We supply cafés, canteens and homes that need extra seats at a worktop and want to clear them away afterwards.
We need a folding director's chair at counter height, with arms, a back and a rest for the feet.

1. Volume: 20,000 chairs a year. Aim for 55 euros a chair in materials and labour.
2. Counter: the top is 915 mm above the floor and its underside 875 mm. The seat should lie 270 to 340 mm below the top, and the arms must pass under the counter.
3. Room for the sitter: at least 450 mm clear between the arms, and a seat at least 360 mm from front to back.
4. Floor space when open: no more than 700 mm wide and 600 mm deep.
5. Feet: a rest 350 to 450 mm below the seat.
6. Storage: the folded chair must fit a rack bay 250 mm wide, 530 mm deep and 950 mm high. Loose parts may be stored separately, and a common screwdriver is acceptable.
7. Mass: 7.5 kg at most, since one person carries it.
8. Strength: a 110 kg sitter with a safety factor of 1.5, both sitting still and with 300 N pushed against the back. Also 400 N on one armrest, and a whole person's weight anywhere on the footrest without damage.
9. It must not fold by itself when someone sits in it, lifts it or shifts it.
10. Worn seat and back covers must be replaceable on site with no more than a screwdriver.
11. Use is indoors, in rooms that are heated and dry in winter. It is wiped with a damp cloth and must not scratch wood or tile floors.
12. The maker is a medium-sized furniture factory with woodworking machines, a finishing line and assembly benches. It buys regularly from tube benders, sewing shops, foundries, plastic moulders, press shops, upholsterers and fastener dealers.

---

**What the sitter does to a folding frame**

A 110 kg sitter weighs 1,080 N, so each side of the seat takes 540 N. I put the seat at 610 mm, 305 mm below the counter top. The 300 N push on the back acts about 905 mm above the floor, so it loads the arms and the joints under them hard.

**Which way it folds**

A chair that folds front to back keeps its full width. 450 mm between the arms plus two 40 mm arms makes 530 mm, which fills the rack bay before any legs or hinges are added. I fold it from side to side instead, with one cross of legs at the front and one at the rear.

With the pivot near half height, the legs' angle sets the width. At 60° the seat would be about 610 / tan 60° = 350 mm wide, which is too narrow. At 40° it would be about 730 mm, which is too wide. I choose 47°, with the pivot 300 mm up and the glides 530 mm apart.

The legs also splay 5° to front and rear. With the sitter over the middle, the chair then tips backward at about 1,144 N × 0.209 / 0.905 = 264 N on the back. Feet directly under the crosses, 175 mm from the middle, would give about 220 N.

**Oak or tube**

The frame has some 7.5 m of members. In 25 × 1.5 mm steel tube that is 6.5 kg before footrest, hinges, braces and covers, which leaves too little of the 7.5 kg. Aluminium is light enough, but welding and coating every joint works against the cost aim. Oak can be glued, and the factory already has the machines for it.

The legs are 20 mm thick and 50 mm wide at the pivot. If two feet carry everything, each takes 540 N at 265 mm from the pivot, or 143 Nm. Allowing 18 mm of thickness after the pivot's recesses, that is about 19 MPa.

Each pair of legs is glued to a round stretcher and a seat rail, with a 26 mm square cleat glued under the rail. The cleat is screwed between the legs, so the top joint doesn't rely on a 19 mm tenon alone.

**Keeping it open**

Suppose the loaded seat leaves the rails 20° below level. It pulls them together with 540 / tan 20° = 1,480 N, at 310 mm above the pivot: 459 Nm. The weight and the floor spread each frame with 540 × 0.535 = 289 Nm. Without a brace the chair would narrow until the cloth hung at about 30°, and an empty one could fold when lifted.

The footrest could be the only tie, but then the user must hold the seat stretched while driving its screws. I use a two-link steel toggle in each cross instead, 114 mm above the pivot. The two share the remaining 170 Nm, about 745 N each.

A flat 20 × 2 mm brace, 212 mm between its end rivets, would buckle sideways at 615 N. At 3 mm a strip in one piece holds about 2,080 N. A pressed rib adds to that and the lapped knee takes from it, so the riveted brace must be load-tested. The knee locks 3.5 mm past centre, where a folded lip on one link lands on the other. The seat is sewn 15 mm narrower than its taut width, so its pull keeps the knee on that stop.

The links, washers and clearances set the gap between crossing legs at 13 mm.

**Covers that slide out**

Tacked canvas is cheap, but it can't be changed neatly on site. I sew a 5 mm dowel into each side of the cotton seat and slide it endwise into a keyhole slot in the rail. The wrapped dowel is 6.6 mm across, the bore 8 mm and the throat 4 mm. The back has two sleeves that drop over the posts.

**Arms that get out of the way**

Each rail tips 39° inward as the chair folds. An armrest fixed 190 mm above it would swing about 120 mm inward, and the two would clash. So each arm is a glued frame of base rail, two posts and armrest, hinged on the rail's outer edge. With the back lifted off, it turns over and hangs beside the legs. Raised, it rests on the seat's edge, and the back keeps it from falling outward. The armrest's top is at 806 mm, 69 mm below the counter's underside.

The back's cloth pulls inward as well as rearward. If it leaves the posts at 30°, each post takes 150 N rearward and 260 N inward, 270 mm above its foot. On the 22 × 34 mm tenon that makes about 10 + 26 = 36 MPa.

**A footrest on two uneven legs**

The front legs lie in different planes, so the board's rear edge has a 33 mm step. Two M6 screws pass through the legs into cross dowels. Their line is only 8 mm above the board's underside. With 1,080 N at 34 mm from the leg, the screws would have to share at least 4,590 N. Brackets 44 mm high under the board raise that lever to 52 mm and cut the pull to about 710 N. Pegs in the brackets hold the board while the screws go in.

**Making 20,000 a year**

- Legs, armrests, back posts and footrest are routed from planed oak. Inside corners keep a cutter's radius, except round the back posts' tenons, which are cut square.
- Seat and base rails are moulded lengths, so each keeps one section from end to end.
- Stretchers, front posts, cleats and brackets are sawn from rod or strip.
- 80,000 links a year justify progressive dies, which pierce, rib and trim them and fold the stop lips. They are then zinc-plated.
- The canvas is cut as plain rectangles and bound with tape.
- The glides are moulded polyethylene, with draft and a sunk screw head.
- Hinges, rivets, spacers, washers, disc springs, screws, cross dowels, pegs and tape are bought in standard forms, with the rivets made to length, which serves the cost aim.

**Putting it together**

1. Stain and varnish the wood, leaving the glue faces bare.
2. Glue the two leg frames and the two arm frames.
3. Pass the inner leg frame aslant through the outer one and turn it square. Slide the pivot spacers sideways into their open-ended seats.
4. Set the pivot rivets over disc springs, then rivet in the braces.
5. Slide in the seat and screw on the arms.
6. Lock the braces, fit the back, then hang and screw the footrest.

**Check against the brief**

1. Volume: the processes suit it. Cost: not costed. Moulded lengths, stock rod and bought hardware serve it, but materials and labour must be added up against the 55 euros before release.
2. Counter: met with the seat empty, 305 mm below the top. At the 20° assumed above, the middle of the cloth sinks about 45 mm under a 110 kg sitter, which takes it to 350 mm, 10 mm too low. Legs 20 mm longer below the pivot must lift it by 20 × sin 47° = 15 mm. That leaves only 5 mm, so the real sag must be measured under 110 kg. The arms clear the underside by 69 mm (54 mm then).
3. Room: met, 508 mm between the base rails (about 503 under the seat's pull) and 406 mm deep.
4. Floor space: met, 622 × 522 mm with the footrest (562 mm deep with the rear cross moved as in 8).
5. Footrest height: met with the seat empty, about 400 mm below it. The 355 mm below the sagging one hangs on the same measurement as 2.
6. Storage: met by geometry, about 175 × 478 × 840 mm with back and footrest off (about 520 mm deep and 860 mm high with the changes in 2 and 8).
7. Mass: met as drawn, 6.5 kg. The 0.7 litres of oak that the changes in 2 and 8 add make it about 7 kg; oak's density varies, so the changed chair must be weighed.
8. Strength:
   - Sitter alone: to be tested. The braces' inner rivets are the limit, at an estimated factor of about 1.7.
   - With 300 N on the back: missed. I estimate 1.25 at those rivets, about 1.1 at the seat rails' outer lips and 1.49 at the legs' tops. The lips need clear wood and a sample test. Inner rivets of 8 mm, not 6, must give at least 1.25 × 8 / 6 = 1.67. Rails and legs' tops 4 mm deeper on the outside must give 1.1 × 12.5 / 8.5 = 1.62 and 1.49 × 35 / 31 = 1.68. The chair also tips before 300 N. The rear cross must move 40 mm back, on seat rails 40 mm longer; with the seat raised, that gives 1,144 × 0.249 / 0.92 = 310 N, and about 520 mm folded depth. A sitter 10 mm behind the middle uses up those 10 N, so the changed chair needs a tipping test.
   - Armrest: to be tested. The sums are low, with 1.1 MPa under the front post.
   - Footrest: missed at the front edge. A whole person on the front edge over the right leg pulls its screw with 1,080 × 101 / 52 = 2,100 N, which puts about 13 MPa across the grain at the cross dowel. Oak bears 7 to 10, so the wood dents. Two props under the board's front corners, their glides just clear of the floor, must take that load and stop the tipping described below.
9. Locking: to be tested. The knees stop past centre, but the pull that holds them there in an empty chair depends on the cloth's stretch, as does the hand force. The sewn width needs a first sample.
10. Covers: met. The footrest's screws are the only ones to undo.
11. Floors and cleaning: polyethylene glides and varnish; wear is to be tested, and so are the glued joints after drying as in a heated room.

The footrest is no step. It stands ahead of the glides, and about 450 N on its middle tips the empty chair. The disc springs' drag, which holds a half-folded chair, will fade as the oak shrinks in dry rooms. Nothing depends on it.

The model that follows doesn't have these changes yet, and all are needed before release: longer legs, rear cross, footrest props, rivets, rails and leg tops.

design.py (build123d, millimetres) builds the pieces and their assembly, and ends with product, the parts list, where each made piece names the folder of its shop programs. Its other words: bodies: what moves as one, the first standing still; joins: how the copies of a body hold; joints: a tree, each at 0 in the pose drawn; after: joints that move first; holds_by: the pair that keeps a setting, or hand, or load; loose: taken away before the rest moves; stops: copies that meet at the end of a range; loops: pins that close a linkage; order: each copy with the way it comes from, and how far; show: about six seconds of the product at work; comes_out: pulls right out; slings: cloth or cord fast to two bodies; seat: steadied by a rider; carries: the load of its use; yearly: how many are made in a year; spec: the ratings, loads, sizes and flows of such a product; turn: leaves its place by turning. Part 1 of 2:

FILE: design.py
"""Folding director's chair, counter height. Its back is toward -y."""
from math import acos, asin, atan, atan2, ceil, cos, degrees, hypot, radians, sin, tan

from build123d import *


# Leg frames. In a frame, X runs up the legs from the pivot, Y across them and Z along the pivot.
PIVOT_Z, SLOPE, SPLAY = 300, 47, 5  # the legs' angle to the floor, and their spread to front and rear
CROSS_Y = 175  # middle of each cross
LEG_T, LEG_R = 20, 3
LEG_TOE, LEG_BACK, TOE_BEVEL, TOE_R = -401, 26, 7, 5  # LEG_BACK: the straight edge
LEG_BELLY, BELLY_ARCS = (-12, -24, -5), 16  # the curved edge at toe, pivot and shoulder, faired with tangent arcs
SHOULDER, RAIL_MID = 377, 11
TENON_L, TENON_W, TENON_T, MORTISE_DEEP, CUTTER_R, MORTISE_LEAD = 19, 22, 16, 19.5, 3, 2
FIT = 0.1  # glue line
PEG_D, PEG_L, PEG_OUT = 10, 30, 12  # stock dowels, in the front posts and the footrest's brackets
CLEAT, CLEAT_R = 26, 2  # a square cleat is glued under each seat rail, and screwed between its legs
CLEAT_SCREW_L = 50
STRETCHER_X, ROD_D = -282, 22
SOCKET_DEEP = 15
GLIDE_X, GLIDE_D, GLIDE_H, GLIDE_R = 265, 26, 8, 2.5
GLIDE_WALL, GLIDE_DRAFT = 3, 3  # hollow underneath
GLIDE_SCREW_D, GLIDE_SCREW_L, GLIDE_PILOT = 3.5, 20, 2.5
RIVET_D, RIVET_HEAD, RIVET_PLAY, RIVET_ROLL = 6, 11, 0.2, 3.6  # RIVET_ROLL: the length that is rolled over
SPACER_D, SPACER_L, SPACER_RUN, SPOT_DEEP = 16, 15, 30, 0.9  # the spacer's seats run out to one side, so that it slides in between finished frames
DISC_D, DISC_BORE, DISC_T, DISC_FREE, DISC_PRESS = 12.5, 6.2, 0.7, 1, 0.23  # DIN 2093 A: each pivot rivet presses it to 660 N, so that the fold drags
WASHER_BORE, WASHER_D, SHIM_D, WASHER_T = 6.4, 18, 12, 1.6  # M6 washers: ISO 7093 on the wood, ISO 7089 beside the links

# Seat rails, seat and arms, as on the right side
RAIL_L, RAIL_W, RAIL_TOP, RAIL_NOSE_R, RAIL_EDGE_R = 416, 32, 608, 2, 6  # the seat bends over RAIL_EDGE_R
SLOT_X, BORE_D, BORE_Z, THROAT, SLOT_LIP = 269.5, 8, 600, 4, 1
BORE_FLOOR = 3.2  # the keyhole has a small flat floor
CLOTH, TAPE, BINDING = 0.8, 0.3, 10  # 15 oz duck; no machine folds a hem round a pocket, so all edges are bound with tape
SEAM_ROWS, STITCH = 2, 4  # lock stitches through tape, flap and span close each pocket and sleeve; the thread is not drawn
SEAT_DEPTH = 406
SEAT_STRETCH = 15  # the seat is drawn taut, and sewn so much narrower: it takes up the play of slots and rivets, and its pull holds the knees past centre
BACK_STRETCH = 10  # the back is sewn so much narrower, since the seat's pull draws the posts together
SEAT_FLAP, DOWEL_D, DOWEL_L, DOWEL_Z = 40, 5, 386, BORE_Z + 0.6  # the dowel is shut in between the bindings, and pulled up against the throat
PINCH = 0.1  # the seat is squeezed under the base rails
SEAT_W, BASE_W, BASE_H, BASE_R = 508, 41, 27, 3
POST_Y, POST_RAKE, POST_L, POST_D, POST_TIP_R = -145, 8, 368, 23, 8
POST_SHOULDER, POST_SWELL, POST_COVE, POST_R = 175, 48, 4, 4  # POST_SWELL: the circle that the shoulder is rounded from
POST_WIDE = (24, 34)  # at the foot, at the shoulder
POST_DEEP = (44, 36)  # likewise
POST_TENON_L, POST_TENON_W, POST_TENON_T = 26.5, 34, 22  # shouldered all round; its cheeks are glued to the rail's long grain
BACK_H, BACK_LOW, SLEEVE, SLEEVE_SEAM = 152, 194, 57, 12
FRONT_Y, FRONT_LEAN = 161, 2
FRONT_SOCKET = 20  # the front post stands on the floor of this socket, and the armrest on its level top
ARM_Z, ARM_T, ARM_R = 796, 20, 4
ARM_FRONT, ARM_NOSE_R = 215, 15  # the armrest's front end
ARM_IN, ARM_OUT, ARM_FLARE = 17, (17, 36.5), (-110, 130)  # edges from the posts' line; where the outer one widens
ARM_NECK, ARM_NECK_L, ARM_NECK_R = 20, 24, 8
HINGE_Y, HINGE_L, HINGE_T, HINGE_K, HINGE_PIN, HINGE_KNUCKLES = 72, 75, 2, 8, 4, 5
HINGE_LONG, HINGE_SHORT, HINGE_PITCH = (46, 37), (24, 16), 25  # each leaf: width, line of screws
SCREW_D, SCREW_L, PILOT_D, SCREW_HOLE = 4, 25, 3, 4.5
TIE_L = 35  # a screw across the base rail pins the back post's tenon

# Braces
BRACE_X, LINK_W, LINK_T, KNEE_DROP = 156, 20, 3, 3.5  # KNEE_DROP: how far past centre the knee locks
LINK_TAIL, LIP_FROM, LIP_R, LIP_RELIEF, LINK_R = 16, -13, 2.4, 3.5, 1.5
RIB_FROM, RIB_TO, RIB_W, RIB_H = 28.5, 85, 3, 1.5  # from the knee
EYE_D, ROCK = 6.4, 0.4  # the links are flat and the legs splay, so each eye has room to rock 4 degrees on its rivet
STANDOFF, KNEE_PLAY = 3, 0.05  # from the inner leg, so that the link clears its face; end play at the knee
GAP = STANDOFF + 2 * (ROCK + LINK_T + WASHER_T) + KNEE_PLAY  # between the legs of a cross
APEX = 2550  # a brace swings about axes that meet so far along the pivot's, which keeps its knee between the legs
LIP_H = WASHER_T + LINK_T + 1  # from the link's face, across its mate
LIP_ROOT = LINK_W / 2 - (LIP_R**2 - (LIP_R - WASHER_T) ** 2) ** 0.5  # the fold starts here, and meets the mate's edge when the links are in line

# Footrest
REST_X, REST_L, REST_T, REST_DEPTH, REST_CORNER, REST_R, REST_STEP_R = -147, 410, 20, 68, 18, 3, 10
BOLT_D, BOLT_L, BOLT_HOLE = 6, 60, 6.6  # M6 to ISO 7045
BARREL_D, BARREL_L, BARREL_IN = 12, 16, 33  # M6 cross dowel, pressed in flush with the underside
BRACKET_X, BRACKET_T, BRACKET_H, BRACKET_L, BRACKET_MITRE = 32, 22, 44, 62, 30  # under the board, outboard of each screw; its heel bears on the leg
BRACKET_SCREW_Y, BRACKET_SCREW_L = 28, 60
PEG_PLAY, BOLT_PLAY = 3, 2  # in the legs, which the seat's pull draws together; the board hangs on a peg in each heel while its screws go in

# Folding: degrees at the knees and arms; how far the back, the footrest and its screws are taken away
KNEE_FOLD, ARM_DROP, BACK_OFF, REST_OFF, BOLT_OFF = 171.7, 217.4, 200, 40, 130


def sind(a):
    return sin(radians(a))


def cosd(a):
    return cos(radians(a))


def tand(a):
    return tan(radians(a))


TURN = Rot(0, 0, 180)  # right side to left side, rear to front
OUTER = Pos(0, 0, PIVOT_Z) * Rot(90, 0, 0) * Rot(0, 0, SLOPE)  # the frame that carries the right rail
INNER = TURN * OUTER
HALF = {"outer": CROSS_Y + (LEG_T + GAP) / 2 / cosd(SPLAY), "inner": CROSS_Y - (LEG_T + GAP) / 2 / cosd(SPLAY)}
LEGS = {"outer rear": ("outer", 1), "outer front": ("outer", -1), "inner rear": ("inner", -1), "inner front": ("inner", 1)}
BELLY = Spline(*zip((LEG_TOE, 0, SHOULDER), LEG_BELLY))
RAIL = OUTER * Pos(SHOULDER, RAIL_MID)
POST_X = SEAT_W / 2 + BASE_W / 2
SEAT_Z = RAIL_TOP + 2 * (CLOTH + TAPE)
BASE_Z = SEAT_Z + TAPE - PINCH
BASE = Pos(POST_X, 0, BASE_Z)
POST_FOOT = Pos(0, POST_Y, BASE_H)  # on the base rail
BACK_POST = POST_FOOT * Rot(POST_RAKE, 0, 0)
ARMREST = Pos(0, 0, ARM_Z - BASE_Z)
PIN_X = SEAT_W / 2 + BASE_W + HINGE_K / 2  # the hinge pin stands half a knuckle off both rails
PIN_Z = PIVOT_Z + (PIN_X * sind(SLOPE) + RAIL_MID - RAIL_W / 2 - HINGE_K / 2) / cosd(SLOPE)
SKEW = degrees(asin(sind(SPLAY) * cosd(SLOPE)))  # the faces of the open legs, seen from above
LEAN = degrees(atan(tand(SPLAY) * sind(SLOPE)))  # and seen from the side
CLEAT_X = SHOULDER - CLEAT / 2
LINKS = {"rear stop": ("outer", True), "rear plain": ("inner", False), "front stop": ("inner", True), "front plain": ("outer", False)}
DOWN = (Align.CENTER, Align.CENTER, Align.MAX)
UP = (Align.CENTER, Align.CENTER, Align.MIN)


def drill(holes):
    """Holes in the piece in hand. Each is (place, diameter, depth), with a countersink's diameter if it has one, and goes down its place's Z."""
    for at, d, depth, *sink in holes:
        add(at * Solid.make_cylinder(d / 2, depth + 5, Plane.XY.offset(-depth)), mode=Mode.SUBTRACT)
        if sink:
            add(at * Solid.make_cone(0, sink[0] / 2, sink[0] / 2, Plane.XY.offset(-sink[0] / 2)), mode=Mode.SUBTRACT)


def frame_of(name):
    return OUTER if LEGS[name][0] == "outer" else INNER


def leg_place(name):
    frame, hand = LEGS[name]
    return frame_of(name) * Pos(0, 0, hand * HALF[frame]) * Rot(0, hand * SPLAY, 0)


def leg_mid(frame, x):
    """How far a leg's middle stands from the chair's middle, x up the frame."""
    return HALF[frame] - x * tand(SPLAY)


def leg_marks(name):
    """Where a leg's holes start, in its own coordinates; Z points out of the wood."""
    frame, hand = LEGS[name]
    square, out = Rot(0, -hand * SPLAY, 0), Rot(90 - 90 * hand, 0, 0)
    inward, face, drop = out * Rot(180, 0, 0), LEG_T / 2 / cosd(SPLAY), hand * tand(SPLAY)
    seats = (face - SPOT_DEEP, face - (SPACER_L - GAP / cosd(SPLAY)) / 2)[:: 1 if frame == "outer" else -1]
    stagger = (HALF[frame] - CROSS_Y) * sind(SPLAY)  # keeps square holes in line on the two legs of a cross
    sole_x = GLIDE_X * cosd(SLOPE) + (PIVOT_Z - GLIDE_H) * sind(SLOPE)
    sole_y = GLIDE_X * sind(SLOPE) - (PIVOT_Z - GLIDE_H) * cosd(SLOPE)
    return {
        "square": square,
        "pivot out": square * out * Pos(0, 0, seats[0]),
        "pivot in": square * inward * Pos(0, 0, seats[1]),
        "brace": Pos(BRACE_X + stagger, 0) * out * Pos(0, 0, LEG_T / 2),
        "stretcher": square * Pos(STRETCHER_X, 0, -drop * STRETCHER_X) * inward * Pos(0, 0, face),
        "footrest": Pos(REST_X + stagger, 0) * inward * Pos(0, 0, LEG_T / 2),
        "tenon": square * Pos(SHOULDER, RAIL_MID, -drop * SHOULDER),
        "cleat": Pos(CLEAT_X / cosd(SPLAY), RAIL_MID) * out * Pos(0, 0, LEG_T / 2),
        "sole": square * Pos(-sole_x, sole_y, drop * sole_x) * Rot(0, 0, -SLOPE) * Rot(90, 0, 0),
    }


def on_leg(name, mark):
    return leg_place(name) * leg_marks(name)[mark]


def spacer_seat(name):
    """On the face toward the other leg of the cross. Its X points to the chair's left, where both splayed faces fall away."""
    mark = "pivot in" if "outer" in name else "pivot out"
    return leg_place(name).inverse() * Plane(on_leg(name, mark).position, (-1, 0, 0), Plane(on_leg(name, mark)).z_dir).location


def leg_sockets(name):
    """What is bored parallel to the pivot: the spot face for the rivet's head or washer, its hole, and the stretcher's socket."""
    at = leg_marks(name)
    spot_face = (at["pivot out"], RIVET_HEAD + 2, 0) if "outer" in name else (at["pivot in"], WASHER_D + 1, 0)
    return [spot_face, (at["pivot in"], RIVET_D + RIVET_PLAY, LEG_T + 2), (at["stretcher"], ROD_D, SOCKET_DEEP)]


def leg_holes(name):
    at = leg_marks(name)
    holes = [(at["brace"], RIVET_D + RIVET_PLAY, LEG_T + 2), (at["cleat"], SCREW_HOLE, LEG_T + 2, 2 * SCREW_D), (at["sole"], GLIDE_PILOT, GLIDE_SCREW_L)]
    if name in FRONT_LEGS:  # both pegs go in along the footrest's Y
        peg = REST * bracket_places()[FRONT_LEGS.index(name)] * PEG * Pos(0, 0, PEG_OUT / 2)
        mouth = Pos(peg.position) * Rot(LEAN - 90, 0, 0) * Pos(0, 0, PEG_OUT / 2)
        holes += [(at["footrest"], BOLT_D + BOLT_PLAY, LEG_T + 2), (leg_place(name).inverse() * mouth, PEG_D + PEG_PLAY, PEG_OUT + 1)]
    return holes


def leg_outline():
    top = SHOULDER + TENON_L + 2 * LEG_R
    with BuildSketch() as outline:
        with BuildLine():
            point, heading = BELLY @ 0, BELLY % 0
            for k in range(1, BELLY_ARCS + 1):
                arc = TangentArc(point, BELLY @ (k / BELLY_ARCS), tangent=heading)
                point, heading = arc @ 1, arc % 1
            Polyline((SHOULDER, LEG_BELLY[2]), (top, LEG_BELLY[2]), (top, LEG_BACK), (LEG_TOE + TOE_BEVEL, LEG_BACK), (LEG_TOE, LEG_BACK - TOE_BEVEL), (LEG_TOE, LEG_BELLY[0]))
        make_face()
        fillet([v for v in outline.vertices() if v.X < LEG_TOE + 2 * TOE_BEVEL], TOE_R)
    return outline.sketch


def make_leg(name):
    at = leg_marks(name)
    with BuildPart() as leg:
        extrude(leg_outline(), LEG_T / 2, both=True)
        fillet([e for e in leg.edges().filter_by(Axis.Z, reverse=True) if e.center().X < SHOULDER + TENON_L], LEG_R)
        split(bisect_by=Plane(at["sole"]), keep=Keep.BOTTOM)
        split(bisect_by=Plane(at["tenon"] * Rot(0, 90, 0)), keep=Keep.BOTTOM)
        with BuildSketch(Plane(at["tenon"])) as tenon:  # its root keeps the cutter's radius
            Rectangle(TENON_L, TENON_W - FIT, align=(Align.MIN, Align.CENTER))
            Rectangle(CUTTER_R, TENON_W - FIT + 2 * CUTTER_R, align=(Align.MIN, Align.CENTER))
            with Locations(*[(CUTTER_R, side * ((TENON_W - FIT) / 2 + CUTTER_R)) for side in (1, -1)]):
                Circle(CUTTER_R, mode=Mode.SUBTRACT)
        extrude(amount=(TENON_T - FIT) / 2, both=True)
        with BuildSketch(Plane(spacer_seat(name))):
            SlotCenterPoint((SPACER_RUN / 2, 0), (0, 0), SPACER_D)
        extrude(amount=LEG_R, mode=Mode.SUBTRACT)
        drill(leg_sockets(name) + leg_holes(name))
    return leg.part


def stretcher_length(frame):
    return 2 * (leg_mid(frame, STRETCHER_X) - LEG_T / 2 / cosd(SPLAY) + SOCKET_DEEP)


def make_rod(d, length):
    with BuildPart() as rod:
        Cylinder(d / 2, length)
    return rod.part


def cleat_length(frame):
    return 2 * (leg_mid(frame, CLEAT_X) - LEG_T / 2 / cosd(SPLAY))


def cleat_ends(frame):
    """The middle of each mitred end, Z out of the wood."""
    return [Rot(turn, 0, 0) * Pos(0, 0, cleat_length(frame) / 2) * Rot(0, SPLAY, 0) for turn in (0, 180)]


def cleat_holes(frame):
    return [(end * Pos(-LEG_T / 2 * tand(SPLAY), 0), PILOT_D, CLEAT_SCREW_L - LEG_T + 1) for end in cleat_ends(frame)]


def make_cleat(frame):
    with BuildPart() as cleat:
        with BuildSketch():
            RectangleRounded(CLEAT, CLEAT, CLEAT_R)
        extrude(amount=RAIL_L / 2, both=True)
        for end in cleat_ends(frame):
            split(bisect_by=Plane(end), keep=Keep.BOTTOM)
        drill(cleat_holes(frame))
    return cleat.part


def rail_section():
    """A seat rail: two faces lie along the legs, one across them, and the top is level."""
    rise = RAIL_TOP - RAIL.position.Z
    nose, edge = [((rise - y * cosd(SLOPE)) / sind(SLOPE), y) for y in (-RAIL_W / 2, RAIL_W / 2)]
    with BuildSketch(mode=Mode.PRIVATE) as section:
        Polygon((0, -RAIL_W / 2), nose, edge, (0, RAIL_W / 2), align=None)
        for corner, radius in ((nose, RAIL_NOSE_R), (edge, RAIL_EDGE_R)):
            fillet(section.vertices().sort_by_distance(corner)[0], radius)
    return section.sketch


def hinge_places():
    """Fixed and moving leaf of each hinge on the right side. A leaf lies along +X, on z = -HINGE_K / 2."""
    return [(Pos(PIN_X, y, PIN_Z) * Rot(0, 180 - SLOPE, 0), Pos(PIN_X, y, PIN_Z) * Rot(0, 90, 0) * TURN) for y in (-HINGE_Y, HINGE_Y)]


def hinge_screws(leaf):
    """Where the screws of the fixed (0) or moving (1) leaves enter the wood, on the right side."""
    line = (HINGE_LONG, HINGE_SHORT)[leaf][1]
    return [pair[leaf] * Pos(line, y, -HINGE_K / 2) for pair in hinge_places() for y in (-HINGE_PITCH, 0, HINGE_PITCH)]


SLOT = RAIL.inverse() * Pos(SLOT_X, 0, BORE_Z) * Rot(90, 0, 0)  # the keyhole's bore in the rail, Y up


def keyhole():
    """A round bore that narrows at 45 degrees into the throat."""
    with BuildSketch(mode=Mode.PRIVATE) as hole:
        Circle(BORE_D / 2)
        Rectangle(BORE_D / 2, BORE_D / 2, rotation=45, align=Align.MIN)
        Rectangle(THROAT, 2 * BORE_D, align=(Align.CENTER, Align.MIN))
        split(bisect_by=Plane.XZ.offset(BORE_FLOOR), keep=Keep.BOTTOM)
    return hole.sketch


def mortise_corners(x, y):
    """Centres of the cutter where it clears the corners for a square tenon."""
    back = CUTTER_R * cosd(45) - FIT
    return [(i * (x / 2 - back), j * (y / 2 - back)) for i, j in ((1, -1), (1, 1), (-1, 1), (-1, -1))]


def mortise(x, y):
    with BuildSketch(mode=Mode.PRIVATE) as hole:
        Rectangle(x, y)
        with Locations(*mortise_corners(x, y)):
            Circle(CUTTER_R)
    return hole.sketch


def rail_holes():
    return [(RAIL.inverse() * at, PILOT_D, SCREW_L) for at in hinge_screws(0)]


def make_seat_rail(frame):
    with BuildPart() as rail:
        with BuildSketch():
            add(rail_section())
            add(SLOT * keyhole(), mode=Mode.SUBTRACT)
        extrude(amount=RAIL_L / 2, both=True)
        lips = [SLOT * Pos(side * THROAT / 2, RAIL_TOP - BORE_Z) for side in (1, -1)]
        fillet([rail.edges().sort_by_distance(lip.position)[0] for lip in lips], SLOT_LIP)
        for z in (leg_mid(frame, SHOULDER), -leg_mid(frame, SHOULDER)):  # mortises
            with BuildSketch(Plane.YZ.shift_origin((0, 0, z))):
                add(mortise(TENON_W, TENON_T))
            extrude(amount=MORTISE_DEEP, mode=Mode.SUBTRACT)
            with BuildSketch(Plane.YZ.shift_origin((0, 0, z))):
                RectangleRounded(TENON_W + 2 * MORTISE_LEAD, TENON_T + 2 * MORTISE_LEAD, MORTISE_LEAD + 0.5)
            extrude(amount=MORTISE_LEAD, taper=45, mode=Mode.SUBTRACT)
        drill(rail_holes())
    return rail.part


def front_post_place(side):
    """On the base rail's top; side is 1 on the right, -1 on the left."""
    return Pos(0, FRONT_Y, BASE_H) * Rot(0, 0, 90 - 90 * side) * Rot(0, FRONT_LEAN, 0)


def tie_place(side):
    """On the base rail's outer face."""
    return Pos(side * BASE_W / 2, POST_Y, BASE_H / 2) * Rot(0, side * 90, 0)


def base_holes(side):
    pilots = [(Rot(0, 0, 90 - 90 * side) * BASE.inverse() * at, PILOT_D, SCREW_L) for at in hinge_screws(1)]
    return [(front_post_place(side), ROD_D, FRONT_SOCKET), (tie_place(side), PILOT_D, TIE_L, 2 * SCREW_D), *pilots]


def make_base_rail(side):
    with BuildPart() as rail:
        with BuildSketch(Plane.XZ):
            RectangleRounded(BASE_W, BASE_H, BASE_R, align=(Align.CENTER, Align.MIN))
        extrude(amount=RAIL_L / 2, both=True)
        extrude(POST_FOOT * mortise(POST_TENON_T, POST_TENON_W), -BASE_H, mode=Mode.SUBTRACT)
        drill(base_holes(side))
    return rail.part


ARM_END = POST_Y - (ARM_Z - BASE_Z - BASE_H) * tand(POST_RAKE)  # the armrest ends on the back post's axis
POST_MORTISE = BACK_POST.inverse() * ARMREST * Pos(0, ARM_END, 0) * Rot(-90, 0, 0)
POST_TENON = Rot(-POST_RAKE, 0, 0)  # square to the base rail
POST_PILOT = (BACK_POST.inverse() * tie_place(1), PILOT_D, TIE_L)


def post_profile():
    """The round top of a back post, radius over height, from shoulder to tip."""
    swell, top = POST_SWELL / 2, POST_D / 2
    with BuildLine() as line:
        bead = JernArc((swell, POST_SHOULDER), (0, 1), swell - top - POST_COVE, 90)
        cove = JernArc(bead @ 1, bead % 1, POST_COVE, -90)
        Line(cove @ 1, (top, POST_L - POST_TIP_R))
        RadiusArc((top, POST_L - POST_TIP_R), (top - POST_TIP_R, POST_L), -POST_TIP_R)
    return line.wire()


def post_section(z):
    """Width and depth of the back post's tapered part."""
    return [foot + (top - foot) * z / POST_SHOULDER for foot, top in (POST_WIDE, POST_DEEP)]


def post_mortise():
    with BuildSketch(mode=Mode.PRIVATE) as mortise:  # for the armrest
        RectangleRounded(ARM_NECK, ARM_T + FIT, ARM_R)
    return mortise.sketch

def make_back_post():
    profile = post_profile()
    with BuildPart() as post:
        for z in (-POST_R, POST_L + 1):
            with BuildSketch(Plane.XY.offset(z)):
                RectangleRounded(*post_section(z), POST_R)
        loft(ruled=True)
        with BuildSketch(Plane.XZ):
            with BuildLine():
                add(profile)
                Polyline(profile @ 1, (0, POST_L), (0, -POST_TENON_L), (POST_SWELL / 2, -POST_TENON_L), profile @ 0)
            make_face()
        revolve(axis=Axis.Z, mode=Mode.INTERSECT)
        split(bisect_by=Plane(POST_TENON))
        with BuildSketch(Plane(POST_TENON)):
            Rectangle(POST_TENON_T - FIT, POST_TENON_W - FIT)
        extrude(amount=-POST_TENON_L)
        extrude(POST_MORTISE * post_mortise(), POST_SWELL, mode=Mode.SUBTRACT)
        drill([POST_PILOT])
    return post.part


FRONT_POST_H = (ARM_Z - ARM_T / 2 - BASE_Z - BASE_H) / cosd(FRONT_LEAN)
FRONT_TOP = Pos(0, 0, FRONT_POST_H) * Rot(0, -FRONT_LEAN, 0)
FRONT_HOLE = (FRONT_TOP, PEG_D, PEG_L - PEG_OUT)  # its dowel is parallel to the back post's tenon, so that both joints close in one move


def make_front_post():
    with BuildPart() as post:
        with BuildSketch(Plane.XY.offset(-FRONT_SOCKET)):
            Circle((ROD_D - FIT) / 2)
        extrude(amount=FRONT_SOCKET + FRONT_POST_H + ROD_D)
        split(bisect_by=Plane(FRONT_TOP), keep=Keep.BOTTOM)
        drill([FRONT_HOLE])
    return post.part


def arm_hole(side):
    """For the front post's dowel."""
    return ARMREST.inverse() * front_post_place(side) * FRONT_TOP * Rot(180, 0, 0), PEG_D, PEG_OUT + 1


def arm_outline(side):
    neck, root = (ARM_NECK - FIT) / 2, ARM_END + ARM_NECK_L
    flare = root + ARM_IN - neck
    corners = [(neck, ARM_END), (neck, root), (ARM_OUT[0], flare), (ARM_OUT[0], ARM_FLARE[0]), (ARM_OUT[1], ARM_FLARE[1]), (ARM_OUT[1], ARM_FRONT), (-ARM_IN, ARM_FRONT), (-ARM_IN, flare), (-neck, root), (-neck, ARM_END)]
    with BuildSketch() as outline:
        Polygon(*[(side * x, y) for x, y in corners[::side]], align=None)
        for ys, radius in (((root, flare), ARM_NECK_R), (ARM_FLARE, 20 * ARM_NOSE_R), ((ARM_FRONT,), ARM_NOSE_R)):
            fillet([v for v in outline.vertices() if any(abs(v.Y - y) < 1e-6 for y in ys)], radius)
    return outline.sketch


def make_armrest(side):
    with BuildPart() as arm:
        extrude(arm_outline(side), ARM_T / 2, both=True)
        fillet(arm.edges().filter_by(Axis.Z, reverse=True), ARM_R)
        drill([arm_hole(side)])
    return arm.part


def bolt_place(name):
    """On the rear face of a front leg, Z toward the rear."""
    return on_leg(name, "footrest")


FRONT_LEGS = ("outer front", "inner front")
REST = Pos(0, *tuple((bolt_place("outer front") * Pos(0, 0, -LEG_T)).position)[1:]) * Rot(LEAN, 0, 0) * Pos(0, 0, (REST_T - BARREL_L) / 2)  # square to the legs' faces


def rest_seats():
    """Where each screw enters the footrest's edge; Z points at the leg, Y up."""
    seats = [REST.inverse() * bolt_place(name) * Pos(0, 0, -LEG_T) for name in FRONT_LEGS]
    return [Pos(seat.position) * Rot(0, 0, side * SKEW) * Rot(90, 0, 0) for seat, side in zip(seats, (-1, 1))]


def rest_outline():
    left, right = rest_seats()
    edge = lambda seat, x: (x, seat.position.Y + (abs(x) - abs(seat.position.X)) * tand(SKEW))
    with BuildSketch() as outline:  # the step in the rear edge is one leg and one gap deep
        Polygon(edge(left, -REST_L / 2), edge(left, -REST_T), edge(right, REST_T), edge(right, REST_L / 2), (REST_L / 2, REST_DEPTH), (-REST_L / 2, REST_DEPTH), align=None)
        fillet([v for v in outline.vertices() if abs(v.X) < REST_L / 4], REST_STEP_R)
        fillet([v for v in outline.vertices() if abs(v.X) > REST_L / 4], REST_CORNER)
    return outline.sketch


def barrel_places():
    """The slotted end of each cross dowel, Z down and X along its screw."""
    return [seat * Pos(0, -BARREL_L / 2, -BARREL_IN) * Rot(90, 0, 90) for seat in rest_seats()]


def bracket_places():
    return [seat * Pos(side * BRACKET_X, -BARREL_L / 2) * Rot(-90, 0, 0) for seat, side in zip(rest_seats(), (-1, 1))]


BRACKET_SCREW = Pos(0, BRACKET_SCREW_Y, -BRACKET_H) * Rot(180, 0, 0)
PEG = Pos(0, 0, -BRACKET_H / 2) * Rot(90, 0, 0)  # on the heel
BRACKET_HOLES = [(BRACKET_SCREW, SCREW_HOLE, BRACKET_H + 2, 2 * SCREW_D), (PEG, PEG_D, PEG_L - PEG_OUT + 1)]


def make_bracket():
    """Its top lies on z = 0 and its heel on y = 0; the nose is mitred."""
    with BuildPart() as bracket:
        with BuildSketch(Plane.YZ):
            Polygon((0, 0), (0, -BRACKET_H), (BRACKET_L - BRACKET_H * tand(BRACKET_MITRE), -BRACKET_H), (BRACKET_L, 0), align=None)
        extrude(amount=BRACKET_T / 2, both=True)
        drill(BRACKET_HOLES)
    return bracket.part


def rest_holes():
    """For the two cross dowels, their screws, and the brackets' screws."""
    barrels = [(at, BARREL_D - FIT, BARREL_L) for at in barrel_places()]
    bolts = [(seat, BOLT_HOLE, BARREL_IN + BARREL_D) for seat in rest_seats()]
    return barrels + bolts + [(at * BRACKET_SCREW * Pos(0, 0, -BRACKET_H), PILOT_D, BRACKET_SCREW_L - BRACKET_H) for at in bracket_places()]


def make_footrest():
    with BuildPart() as rest:
        extrude(rest_outline(), REST_T / 2, both=True)
        fillet(rest.edges().filter_by(Axis.Z, reverse=True), REST_R)
        drill(rest_holes())
    return rest.part


def eye(name):
    """The middle of a link's eye, on its end rivet."""
    frame = LINKS[name][0]
    rise = STANDOFF + ROCK + LINK_T / 2 if frame == "inner" else -LEG_T - WASHER_T - ROCK - LINK_T / 2
    return (on_leg(f"{frame} {name.split()[0]}", "brace") * Pos(0, 0, rise)).position


def apex(end):
    return Vector(0, APEX if end == "rear" else -APEX, PIVOT_Z)


def link_place(name):
    """A link lies along X from its eye, with Z away from the chair. The two links of a brace are parallel."""
    end, kind = name.split()
    own, mate = eye(name), eye(f"{end} {'plain' if kind == 'stop' else 'stop'}")
    out = ((own + mate) / 2 - Vector(0, 0, KNEE_DROP) - apex(end)).normalized()
    return Plane(own, (mate - own).project_to_plane(Plane(own, z_dir=out)), out).location * Pos(0, 0, -LINK_T / 2)


LINK_L = (link_place("rear plain").inverse() * Pos(eye("rear stop"))).position.X / 2  # from eye to knee


def knee_place(name):
    return link_place(name) * Pos(LINK_L, KNEE_DROP if LINKS[name][1] else -KNEE_DROP)


def link_outline(stop):
    """The flat of a link without its lip, about the knee, upper edge toward +Y."""
    half, relief = LINK_W / 2, LIP_ROOT - 1.1 * LINK_R
    with BuildSketch(mode=Mode.PRIVATE) as flat:
        if stop:
            Polygon((-LINK_L, -half), (LINK_TAIL, -half), (LINK_TAIL, LIP_ROOT), (LIP_FROM, LIP_ROOT), (LIP_FROM, relief), (LIP_FROM - LIP_RELIEF, relief), (LIP_FROM - LIP_RELIEF, half), (-LINK_L, half), align=None)
            fillet([v for v in flat.vertices() if v.X > 0 > v.Y or 0 < v.Y < LIP_ROOT - FIT], LINK_R)
        else:  # its tail is round about the knee, to pass under the lip
            with Locations((-RIVET_PLAY, -KNEE_DROP)):
                Circle(half + KNEE_DROP)
            with Locations((-LINK_L, 0)):
                Rectangle(LINK_L - RIVET_PLAY, LINK_W, align=(Align.MIN, Align.CENTER))
            split(bisect_by=Plane.XZ.offset(half), keep=Keep.BOTTOM)
            fillet([v for v in flat.vertices() if v.X > 1 and v.Y < 1 - half], 3 * LINK_R)
        with Locations((-LINK_L, 0)):
            Circle(half)
    return flat.sketch


def make_link(lip):
    """lip: 1 if its stop is folded toward +Z, -1 toward -Z, 0 for the plain link. A stop link's upper edge is toward -Y."""
    up = -1 if lip else 1
    with BuildPart() as link:
        with BuildSketch():
            add(Pos(LINK_L, 0) * (link_outline(True).mirror(Plane.XZ) if lip else link_outline(False)))
            Circle(EYE_D / 2, mode=Mode.SUBTRACT)
            with Locations((LINK_L, -up * KNEE_DROP)):
                Circle((RIVET_D + RIVET_PLAY) / 2, mode=Mode.SUBTRACT)
        extrude(amount=LINK_T, dir=(0, 0, 1))
        if lip:  # folded over the mate's upper edge
            with BuildSketch(Plane.YZ.offset(LINK_L + LIP_FROM)):
                with BuildLine():
                    fold = JernArc((-LIP_ROOT, LINK_T / 2), (-1, 0), LIP_R + LINK_T / 2, -90 * lip)
                    Line(fold @ 1, fold @ 1 + Vector(0, lip * (LIP_H - LIP_R)))
                trace(line_width=LINK_T)
            extrude(amount=LINK_TAIL - LIP_FROM, dir=(1, 0, 0))
        for z, mode in ((LINK_T, Mode.ADD), (0, Mode.SUBTRACT)):  # the pressed rib
            with BuildSketch(Plane.XY.offset(z)), Locations((LINK_L - (RIB_FROM + RIB_TO) / 2, 0)):
                SlotOverall(RIB_TO - RIB_FROM + 2 * RIB_H, RIB_W + 2 * RIB_H)
            extrude(amount=RIB_H, taper=45, mode=mode)
    return link.part


PLIES = CLOTH + TAPE  # from the middle of a span to the middle of its flap


def seat_folds():
    """Half of the seat along the cloth's middle: its flat span, then radius, angle and run of each fold round the dowel."""
    tight, wrap = 2 * CLOTH, (DOWEL_D + CLOTH) / 2
    neck = degrees(acos((tight + PLIES / 2) / hypot(tight + wrap, CLOTH)) - atan2(CLOTH, tight + wrap))
    drop = SEAT_Z - CLOTH / 2 - PLIES - tight - DOWEL_Z - (tight + wrap) * sind(neck) - CLOTH * cosd(neck)
    return SLOT_X - tight - PLIES / 2, [(tight + PLIES, -90, drop), (tight, neck, CLOTH), (wrap, -180 - 2 * neck, CLOTH), (tight, neck, drop), (tight, 90, SEAT_FLAP)]


def back_folds():
    """Half of the back, likewise: a sleeve round the post, sewn down on the rear."""
    tight, wrap = 4 * CLOTH, (POST_D + CLOTH) / 2 + TAPE
    reach = SLEEVE - SLEEVE_SEAM
    run = (reach**2 + (tight + PLIES / 2) ** 2 - (tight + wrap) ** 2) ** 0.5
    neck = degrees(atan2(tight + wrap, run) - atan2(tight + PLIES / 2, reach))
    return POST_X - reach, [(tight, neck, run), (wrap, -180 - 2 * neck, run), (tight, neck, SLEEVE_SEAM)]


def canvas_section(span, folds, thick):
    """The span lies along X on y = 0, the flaps on its -Y side."""
    with BuildSketch(mode=Mode.PRIVATE) as section:
        with BuildLine(mode=Mode.PRIVATE) as path:
            line = Line((0, 0), (span, 0))
            for radius, angle, run in folds:
                arc = JernArc(line @ 1, line % 1, radius, angle)
                line = Line(arc @ 1, arc @ 1 + (arc % 1) * run)
        for edge in path.edges():
            trace(edge, thick)
        mirror(about=Plane.YZ)
    return section.sketch


def make_canvas(span, folds, width):
    with BuildPart() as canvas:
        extrude(canvas_section(span, folds, CLOTH), width / 2, both=True)
    return canvas.part


def make_binding(span, folds, width, pockets=()):
    """Tape folded over a canvas's edge, all round: along front and rear, round the sleeves, and across the end of each flap."""
    thick, flap_end = CLOTH + 2 * TAPE, span - folds[-1][2]
    with BuildPart() as binding:
        for side in (1, -1):
            extrude(Pos(0, 0, side * (width / 2 + TAPE)) * canvas_section(span, folds, thick), BINDING, dir=(0, 0, -side))
            with Locations((side * (flap_end + BINDING / 2 - TAPE), -PLIES)):
                Box(BINDING, thick, width + 2 * TAPE)
            for x, y in pockets:
                with Locations((x, y, side * ((width - BINDING) / 2 + TAPE))):
                    Cylinder((DOWEL_D + CLOTH) / 2, BINDING)
        extrude(canvas_section(span, folds, CLOTH), width / 2, both=True, mode=Mode.SUBTRACT)
    return binding.part


SEAT, BACK = (*seat_folds(), SEAT_DEPTH), (*back_folds(), BACK_H)
POCKETS = [(side * SLOT_X, DOWEL_Z - SEAT_Z + CLOTH / 2) for side in (1, -1)]


def make_seat():
    return make_canvas(*SEAT)


def make_back():
    return make_canvas(*BACK)


def make_glide():
    """An upturned cup; its top lies on z = 0 and its screw sits inside."""
    foot = GLIDE_D / 2 - GLIDE_H * tand(GLIDE_DRAFT)
    inside = foot - GLIDE_WALL - 0.5
    with BuildPart() as glide:
        with BuildSketch(Plane.XZ) as half:
            Polygon((GLIDE_SCREW_D / 2 + 0.2, 0), (GLIDE_SCREW_D / 2 + 0.2, GLIDE_SCREW_D / 2 - 0.2 - GLIDE_WALL), (GLIDE_SCREW_D, -GLIDE_WALL), (inside - (GLIDE_H - GLIDE_WALL) * tand(GLIDE_DRAFT), -GLIDE_WALL), (inside, -GLIDE_H), (foot, -GLIDE_H), (GLIDE_D / 2, 0), align=None)
            fillet(half.vertices().sort_by_distance((foot, -GLIDE_H))[0], GLIDE_R)
            fillet(half.vertices().sort_by_distance((inside, -GLIDE_WALL))[0], GLIDE_WALL / 2)
        revolve(axis=Axis.Z)
    return glide.part


# Bought parts
def make_rivet(grip):
    """A semi-tubular rivet as set: its head on z = 0, its rolled end under the grip."""
    d, head, roll = RIVET_D, RIVET_HEAD, 0.2 * RIVET_D
    with BuildPart() as rivet:
        with BuildSketch(Plane.XZ):
            with BuildLine():
                RadiusArc((0, 1.8), (head / 2, 0.4), (head**2 / 4 + 1.4**2) / 2.8)
                Polyline((head / 2, 0.4), (head / 2, 0), (d / 2, 0), (d / 2, -grip), (0.75 * d, -grip))
                ThreePointArc((0.75 * d, -grip), (0.55 * d, -grip - roll), (0.35 * d, -grip))
                Polyline((0.35 * d, -grip), (0.35 * d, roll - grip), (0, 2 * roll - grip), (0, 1.8))
            make_face()
        revolve(axis=Axis.Z)
    return rivet.part


def make_washer(d, t):
    with BuildPart() as washer:
        Cylinder(d / 2, t, align=UP)
        Hole(WASHER_BORE / 2)
    return washer.part


def make_screw(d, length, pan=False):
    """A cross-recessed screw: a pan head on z = 0, or a countersunk wood screw flush with it."""
    top = 0.77 * d * pan
    with BuildPart() as screw:
        with BuildSketch(Plane.XZ) as half:
            if pan:
                Polygon((0, -length), (0.4 * d, -length), (d / 2, 0.1 * d - length), (d / 2, 0), (d, 0), (d, top), (0, top), align=None)
                fillet(half.vertices().sort_by_distance((d, top))[0], 0.6 * top)
            else:
                Polygon((0, -length), (0.05 * d, -length), (d / 2, 1.2 * d - length), (d / 2, -d / 2), (d, 0), (0, 0), align=None)
        revolve(axis=Axis.Z)
        with BuildSketch(Plane.XZ):
            Polygon((-0.55 * d, top), (-0.15 * d, top - 0.55 * d), (0.15 * d, top - 0.55 * d), (0.55 * d, top), align=None)
        slot = extrude(amount=0.1 * d, both=True, mode=Mode.SUBTRACT)
        add(slot, rotation=(0, 0, 90), mode=Mode.SUBTRACT)
    return screw.part


def make_disc_spring():
    """As pressed; its outer edge stands on z = 0."""
    high = DISC_FREE - DISC_PRESS
    with BuildPart() as disc:
        with BuildSketch(Plane.XZ):
            Polygon((DISC_D / 2, 0), (DISC_D / 2, DISC_T), (DISC_BORE / 2, high), (DISC_BORE / 2, high - DISC_T), align=None)
        revolve(axis=Axis.Z)
    return disc.part


def make_peg():
    """Its outer end lies on z = 0."""
    with BuildPart() as peg:
        Cylinder(PEG_D / 2, PEG_L, align=DOWN)
        chamfer(peg.edges().filter_by(GeomType.CIRCLE), 1)
    return peg.part


def make_cross_dowel():
    """Its slotted end lies on z = 0; slot and thread run along X."""
    with BuildPart() as barrel:
        Cylinder(BARREL_D / 2, BARREL_L, align=DOWN)
        chamfer(barrel.edges().filter_by(GeomType.CIRCLE), 0.5)
        with Locations((0, 0, -BARREL_L / 2)):
            Cylinder(BOLT_D / 2, 2 * BARREL_D, rotation=(0, 90, 0), mode=Mode.SUBTRACT)
        Box(2 * BARREL_D, 1.5, 3, mode=Mode.SUBTRACT)
    return barrel.part


def make_hinge_leaf(moving):
    """One leaf of a table hinge, with its pin along Y; the long leaf carries the pin."""
    width, line = HINGE_SHORT if moving else HINGE_LONG
    pitch, root = HINGE_L / HINGE_KNUCKLES, HINGE_K / 2 + 0.2
    with BuildPart() as leaf:
        with BuildSketch(Plane.XY.offset(-HINGE_K / 2)):
            with Locations((root, 0)):
                Rectangle(width - root, HINGE_L, align=(Align.MIN, Align.CENTER))
        extrude(amount=HINGE_T)
        for k in range(moving, HINGE_KNUCKLES, 2):
            wide, y = pitch - 0.3 * moving, (k + 0.5) * pitch - HINGE_L / 2
            with Locations((root / 2, y, (HINGE_T - HINGE_K) / 2)):
                Box(root, wide, HINGE_T)
            with Locations((0, y)):
                Cylinder(HINGE_K / 2, wide, rotation=(90, 0, 0))
        Cylinder(HINGE_PIN / 2 + 0.03 * moving, HINGE_L, rotation=(90, 0, 0), mode=Mode.SUBTRACT if moving else Mode.ADD)
        with Locations(*[(line, y, HINGE_T - HINGE_K / 2) for y in (-HINGE_PITCH, 0, HINGE_PITCH)]):
            CounterSinkHole(SCREW_D / 2 + 0.2, SCREW_D, counter_sink_angle=90)
    return leaf.part


SIDES = ((1, Pos()), (-1, TURN))
ENDS = ("rear", "front")
PIVOT_GRIP = (on_leg("outer rear", "pivot out").position - on_leg("inner rear", "pivot in").position).length + WASHER_T
GRIPS = {
    "pivot": PIVOT_GRIP + DISC_FREE - DISC_PRESS,
    "outer": LEG_T + WASHER_T + LINK_T + 2 * ROCK,
    "inner": LEG_T + WASHER_T + STANDOFF + LINK_T + 2 * ROCK,
    "knee": 2 * LINK_T + WASHER_T + KNEE_PLAY,
}
OUTER_LINKS, INNER_LINKS = ("rear stop", "front plain"), ("rear plain", "front stop")


def base(side):
    return Pos(side * POST_X, 0, BASE_Z)


if __name__ == "__main__":
    stretcher_at, cleat_at = Pos(STRETCHER_X, 0), Pos(CLEAT_X, RAIL_MID)
    seat_at = Pos(0, 0, SEAT_Z - CLOTH / 2) * Rot(90, 0, 0)
    back_at = base(0) * BACK_POST * Pos(0, PLIES / 2, BACK_LOW + BACK_H / 2)
    post, front_post, glide, dowel = make_back_post(), make_front_post(), make_glide(), make_rod(DOWEL_D, DOWEL_L)
    screw, plain_link, rivet = make_screw(SCREW_D, SCREW_L), make_link(0), {name: make_rivet(grip) for name, grip in GRIPS.items()}
    washer, shim, fixed_leaf, moving_leaf = make_washer(WASHER_D, WASHER_T), make_washer(SHIM_D, WASHER_T), make_hinge_leaf(0), make_hinge_leaf(1)
    assembly = Compound(children=[
        leg_place("outer rear") * make_leg("outer rear"),  # Outer rear leg-1
        leg_place("outer front") * make_leg("outer front"),  # Outer front leg-1
        leg_place("inner rear") * make_leg("inner rear"),  # Inner rear leg-1
        leg_place("inner front") * make_leg("inner front"),  # Inner front leg-1
        OUTER * stretcher_at * make_rod(ROD_D - FIT, stretcher_length("outer")),  # Long stretcher-1
        INNER * stretcher_at * make_rod(ROD_D - FIT, stretcher_length("inner")),  # Short stretcher-1
        RAIL * make_seat_rail("outer"),  # Right seat rail-1
        TURN * RAIL * make_seat_rail("inner"),  # Left seat rail-1
        OUTER * cleat_at * make_cleat("outer"),  # Long cleat-1
        INNER * cleat_at * make_cleat("inner"),  # Short cleat-1
        base(1) * make_base_rail(1),  # Right base rail-1
        base(-1) * make_base_rail(-1),  # Left base rail-1
        *[base(side) * BACK_POST * post for side in (1, -1)],  # Back post
        *[base(side) * front_post_place(side) * front_post for side in (1, -1)],  # Front post
        *[base(side) * front_post_place(side) * FRONT_TOP * Pos(0, 0, PEG_OUT) * make_peg() for side in (1, -1)],  # Post dowel
        base(1) * ARMREST * make_armrest(1),  # Right armrest-1
        base(-1) * ARMREST * make_armrest(-1),  # Left armrest-1
        REST * make_footrest(),  # Footrest-1
        *[REST * at * make_bracket() for at in bracket_places()],  # Footrest bracket
        link_place("rear stop") * make_link(-1),  # Rear stop link-1
        link_place("front stop") * make_link(1),  # Front stop link-1
        *[link_place(end + " plain") * plain_link for end in ENDS],  # Plain link
        seat_at * make_seat(),  # Seat canvas-1
        seat_at * make_binding(*SEAT, POCKETS),  # Seat binding-1
        back_at * make_back(),  # Back canvas-1
        back_at * make_binding(*BACK),  # Back binding-1
        *[seat_at * Pos(x, y) * dowel for x, y in POCKETS],  # Seat dowel
        *[on_leg(name, "sole") * Rot(180, 0, 0) * glide for name in LEGS],  # Glide
        *[on_leg(name, "sole") * Pos(0, 0, GLIDE_WALL) * make_screw(GLIDE_SCREW_D, GLIDE_SCREW_L) for name in LEGS],  # Glide screw
        *[on_leg(name, "cleat") * make_screw(SCREW_D, CLEAT_SCREW_L) for name in LEGS],  # Cleat screw

        *[on_leg("outer " + end, "pivot out") * rivet["pivot"] for end in ENDS],  # Pivot rivet
        *[on_leg("outer " + end, "pivot in") * make_washer(SPACER_D, SPACER_L) for end in ENDS],  # Pivot spacer
        *[on_leg("inner " + end, "pivot in") * washer for end in ENDS],  # Pivot washer
        *[on_leg("inner " + end, "pivot in") * Pos(0, 0, WASHER_T) * make_disc_spring() for end in ENDS],  # Disc spring
        *[on_leg("outer " + end, "brace") * rivet["outer"] for end in ENDS],  # Outer brace rivet
        *[on_leg("inner " + end, "brace") * Pos(0, 0, GRIPS["inner"] - LEG_T - WASHER_T) * rivet["inner"] for end in ENDS],  # Inner brace rivet
        *[knee_place(name) * Pos(0, 0, LINK_T) * rivet["knee"] for name in OUTER_LINKS],  # Knee rivet
        *[knee_place(name) * Pos(0, 0, -WASHER_T) * shim for name in OUTER_LINKS],  # Knee washer
        *[on_leg("outer " + end, "brace") * Pos(0, 0, -LEG_T - WASHER_T) * shim for end in ENDS],  # Link washer
        *[on_leg("inner " + end, "brace") * make_washer(SHIM_D, STANDOFF) for end in ENDS],  # Link spacer
        *[on_leg("inner " + end, "brace") * Pos(0, 0, -LEG_T - WASHER_T) * washer for end in ENDS],  # Brace washer
        *[turn * pair[0] * fixed_leaf for _, turn in SIDES for pair in hinge_places()],  # Hinge long leaf
        *[turn * pair[1] * moving_leaf for _, turn in SIDES for pair in hinge_places()],  # Hinge short leaf
        *[turn * at * Pos(0, 0, HINGE_T) * screw for leaf in (0, 1) for _, turn in SIDES for at in hinge_screws(leaf)],  # Hinge screw
        *[base(side) * tie_place(side) * make_screw(SCREW_D, TIE_L) for side in (1, -1)],  # Tie screw
        *[REST * at * BRACKET_SCREW * make_screw(SCREW_D, BRACKET_SCREW_L) for at in bracket_places()],  # Bracket screw
        *[REST * at * PEG * Pos(0, 0, PEG_OUT) * make_peg() for at in bracket_places()],  # Footrest peg
        *[bolt_place(name) * Pos(0, 0, WASHER_T) * make_screw(BOLT_D, BOLT_L, pan=True) for name in FRONT_LEGS],  # Footrest screw
        *[bolt_place(name) * washer for name in FRONT_LEGS],  # Footrest washer
        *[REST * at * make_cross_dowel() for at in barrel_places()],  # Cross dowel
    ])


def spot(place):
    return list(place.position)


def way(place, sign=1):
    return list(Plane(place).z_dir * sign)


def copies(name, *numbers):
    return [f"{name}-{n}" for n in numbers]


def put(name, source, travel):
    return {"put": [name], "from": source, "travel": travel}


def made(names, material, finish, **more):
    return {name: {"folder": name.lower().replace(" ", "_"), "material": material, "finish": finish, **more} for name in names}


def steel(name, finish="zinc steel", **more):
    return {"bought": name, "material": "mild steel", "finish": finish, **more}


LEG = {name: f"{name.capitalize()} leg-1" for name in LEGS}
LINK = {"rear stop": "Rear stop link-1", "front stop": "Front stop link-1", "rear plain": "Plain link-1", "front plain": "Plain link-2"}
FRAMES = {"outer": ("Long stretcher-1", "Right seat rail-1", "Long cleat-1"), "inner": ("Short stretcher-1", "Left seat rail-1", "Short cleat-1")}
BRACES = list(zip((1, 2), ENDS, OUTER_LINKS, INNER_LINKS))
ARMS = ((1, 1, "Right"), (2, -1, "Left"))
UP_LEG = {"outer": [cosd(SLOPE), 0, sind(SLOPE)], "inner": [-cosd(SLOPE), 0, sind(SLOPE)]}
UNSCREWED = {"left screw": 360 * BOLT_OFF, "right screw": 360 * BOLT_OFF}
ARMS_DOWN = {"right arm": 180, "left arm": 180}
APART = {"footrest": REST_OFF, **ARMS_DOWN}


def frame_steps(frame):
    stretcher, rail, cleat = FRAMES[frame]
    legs = [(n, name) for n, name in enumerate(LEGS, 1) if LEGS[name][0] == frame]
    return [
        {"put": [stretcher]},
        *[put(LEG[name], [0, -1 if "rear" in name else 1, 0], 60) for _, name in legs],
        put(rail, UP_LEG[frame], 40),
        put(cleat, [-v for v in UP_LEG[frame]], 40),
        *[put(f"Cleat screw-{n}", way(on_leg(name, "cleat")), CLEAT_SCREW_L + 5) for n, name in legs],
        *[put(f"{piece}-{n}", [0, 0, -1], 30) for piece in ("Glide", "Glide screw") for n, _ in legs],
    ]


def arm_steps(n, side, word):
    return [
        {"put": [f"{word} base rail-1"]},
        put(f"Front post-{n}", way(front_post_place(side)), 40),
        put(f"Post dowel-{n}", [0, 0, 1], 40),
        {"group": f"{word} post and armrest", "steps": [{"put": [f"Back post-{n}"]}, put(f"{word} armrest-1", [0, 1, 0], 40)]},
        put(f"@{word} post and armrest", [0, 0, 1], 40),
        put(f"Tie screw-{n}", [side, 0, 0], TIE_L + 5),
    ]


def brace_axis(end, point, sign=1):
    return {"at": list(point), "axis": list((apex(end) - point).normalized() * (sign if end == "rear" else -sign))}


def brace_joints(end, outer, inner):
    return [
        {"name": f"{end} brace", "type": "hinge", "on": "outer frame", "moves": f"{outer} link", **brace_axis(end, eye(outer))},
        {"name": f"{end} knee", "type": "hinge", "on": f"{outer} link", "moves": f"{inner} link", **brace_axis(end, knee_place(outer).position, -1), "range": [0, KNEE_FOLD], "after": UNSCREWED | APART, "lifted": True},
    ]


def bound(piece, *between):
    return [{"put": [f"{piece} canvas-1"]}, *between, {"put": [f"{piece} binding-1"], "in_place": "wound"}]


STAIN = "#58280e stained oak"
HINGE = f"table hinge {HINGE_L} x {HINGE_LONG[0] + HINGE_SHORT[0]} x {HINGE_T}, steel, one long leaf, 3 screws a leaf"
RIVETS = {"Pivot": "pivot", "Outer brace": "outer", "Inner brace": "inner", "Knee": "knee"}
product = {
    "name": "Folding director's chair",
    "yearly": 20000,
    "pieces": {
        **made([leg[:-2] for leg in LEG.values()] + ["Long stretcher", "Short stretcher", "Long cleat", "Short cleat", "Back post", "Front post", "Footrest", "Footrest bracket"], "oak", STAIN),
        **made([f"{word} {piece}" for word in ("Right", "Left") for piece in ("seat rail", "base rail", "armrest")], "oak", STAIN),
        **made(["Rear stop link", "Front stop link", "Plain link"], "structural steel S355", "#8a7a48 zinc steel"),
        **made(["Seat canvas", "Back canvas"], "fabric", "black fabric"),
        **made(["Seat dowel"], "beech", "beech"),
        **made(["Glide"], "HDPE", "white plastic"),
        "Glide screw": {"bought": f"WOOD {GLIDE_SCREW_D}x{GLIDE_SCREW_L}"},
        "Hinge screw": {"bought": f"WOOD {SCREW_D}x{SCREW_L}"},
        "Tie screw": {"bought": f"WOOD {SCREW_D}x{TIE_L}"},
        "Bracket screw": {"bought": f"WOOD {SCREW_D}x{BRACKET_SCREW_L}"},
        "Footrest screw": {"bought": f"ISO7045 M{BOLT_D}x{BOLT_L}"},
        "Cleat screw": {"bought": f"WOOD {SCREW_D}x{CLEAT_SCREW_L}", "finish": "blackened steel"},
        **{name: {"bought": f"wood dowel {PEG_D} x {PEG_L}, beech, plain", "material": "beech", "finish": "beech"} for name in ("Footrest peg", "Post dowel")},
        **{f"{word} binding": {"bought": f"cotton binding tape {2 * BINDING} x {TAPE}, from the roll", "material": "fabric", "finish": "black fabric"} for word in ("Seat", "Back")},
        "Disc spring": {"bought": "disc spring DIN 2093 A, 12.5 x 6.2 x 0.7, 660 N", "material": "spring steel", "finish": "zinc steel"},
        **{f"{word} rivet": steel(f"semi-tubular rivet {RIVET_D} x {ceil(2 * (GRIPS[grip] + RIVET_ROLL)) / 2:g}, oval head, steel, made to length", set=True) for word, grip in RIVETS.items()},
        "Pivot spacer": steel(f"round spacer M6 x {SPACER_L}, bore 6.4, outside {SPACER_D}, steel"),
        "Link spacer": steel(f"round spacer M6 x {STANDOFF}, bore 6.4, outside 12, steel"),
        **{f"{word} washer": steel("large or penny washer ISO7093 M6, 18 x 1.6, zinc steel") for word in ("Pivot", "Brace", "Footrest")},
        **{f"{word} washer": {"bought": "ISO7089 M6"} for word in ("Knee", "Link")},
        "Hinge long leaf": steel(HINGE),
        "Hinge short leaf": steel(HINGE),
        "Cross dowel": steel(f"cross dowel barrel nut M6, {BARREL_D} x {BARREL_L}, slotted, steel", threads=[{"male": False, "d": BOLT_D, "pitch": 1, "from": [-BARREL_D / 2, 0, -BARREL_L / 2], "to": [BARREL_D / 2, 0, -BARREL_L / 2]}]),
    },
    "bodies": {
        "outer frame": [LEG["outer rear"]],
        "inner frame": [
            LEG["inner rear"], LEG["inner front"], *FRAMES["inner"], "Seat dowel-2", *copies("Hinge screw", *range(7, 13)),
            *[copy for piece in ("Glide", "Glide screw", "Cleat screw", "Hinge long leaf") for copy in copies(piece, 3, 4)],
            *[copy for piece in ("Inner brace rivet", "Link spacer", "Brace washer", "Pivot washer") for copy in copies(piece, 1, 2)],
        ],
        **{f"{outer} link": [LINK[outer], f"Knee rivet-{n}", f"Knee washer-{n}"] for n, _, outer, _ in BRACES},
        **{f"{inner} link": [LINK[inner]] for inner in INNER_LINKS},
        **{f"{word.lower()} arm": [f"{word} base rail-1", f"{word} armrest-1", f"Back post-{n}", f"Front post-{n}", f"Post dowel-{n}", f"Tie screw-{n}", *copies("Hinge short leaf", 2 * n - 1, 2 * n), *copies("Hinge screw", *range(6 * n + 7, 6 * n + 13))] for n, _, word in ARMS},
        "seat": ["Seat canvas-1", "Seat binding-1", "Seat dowel-1"],  # its left dowel is counted with the rail that it lies in
        "back": ["Back canvas-1", "Back binding-1"],
        "footrest": ["Footrest-1", *[copy for piece in ("Footrest bracket", "Bracket screw", "Footrest peg", "Cross dowel") for copy in copies(piece, 1, 2)]],
        "left screw": ["Footrest screw-1", "Footrest washer-1"],
        "right screw": ["Footrest screw-2", "Footrest washer-2"],
    },
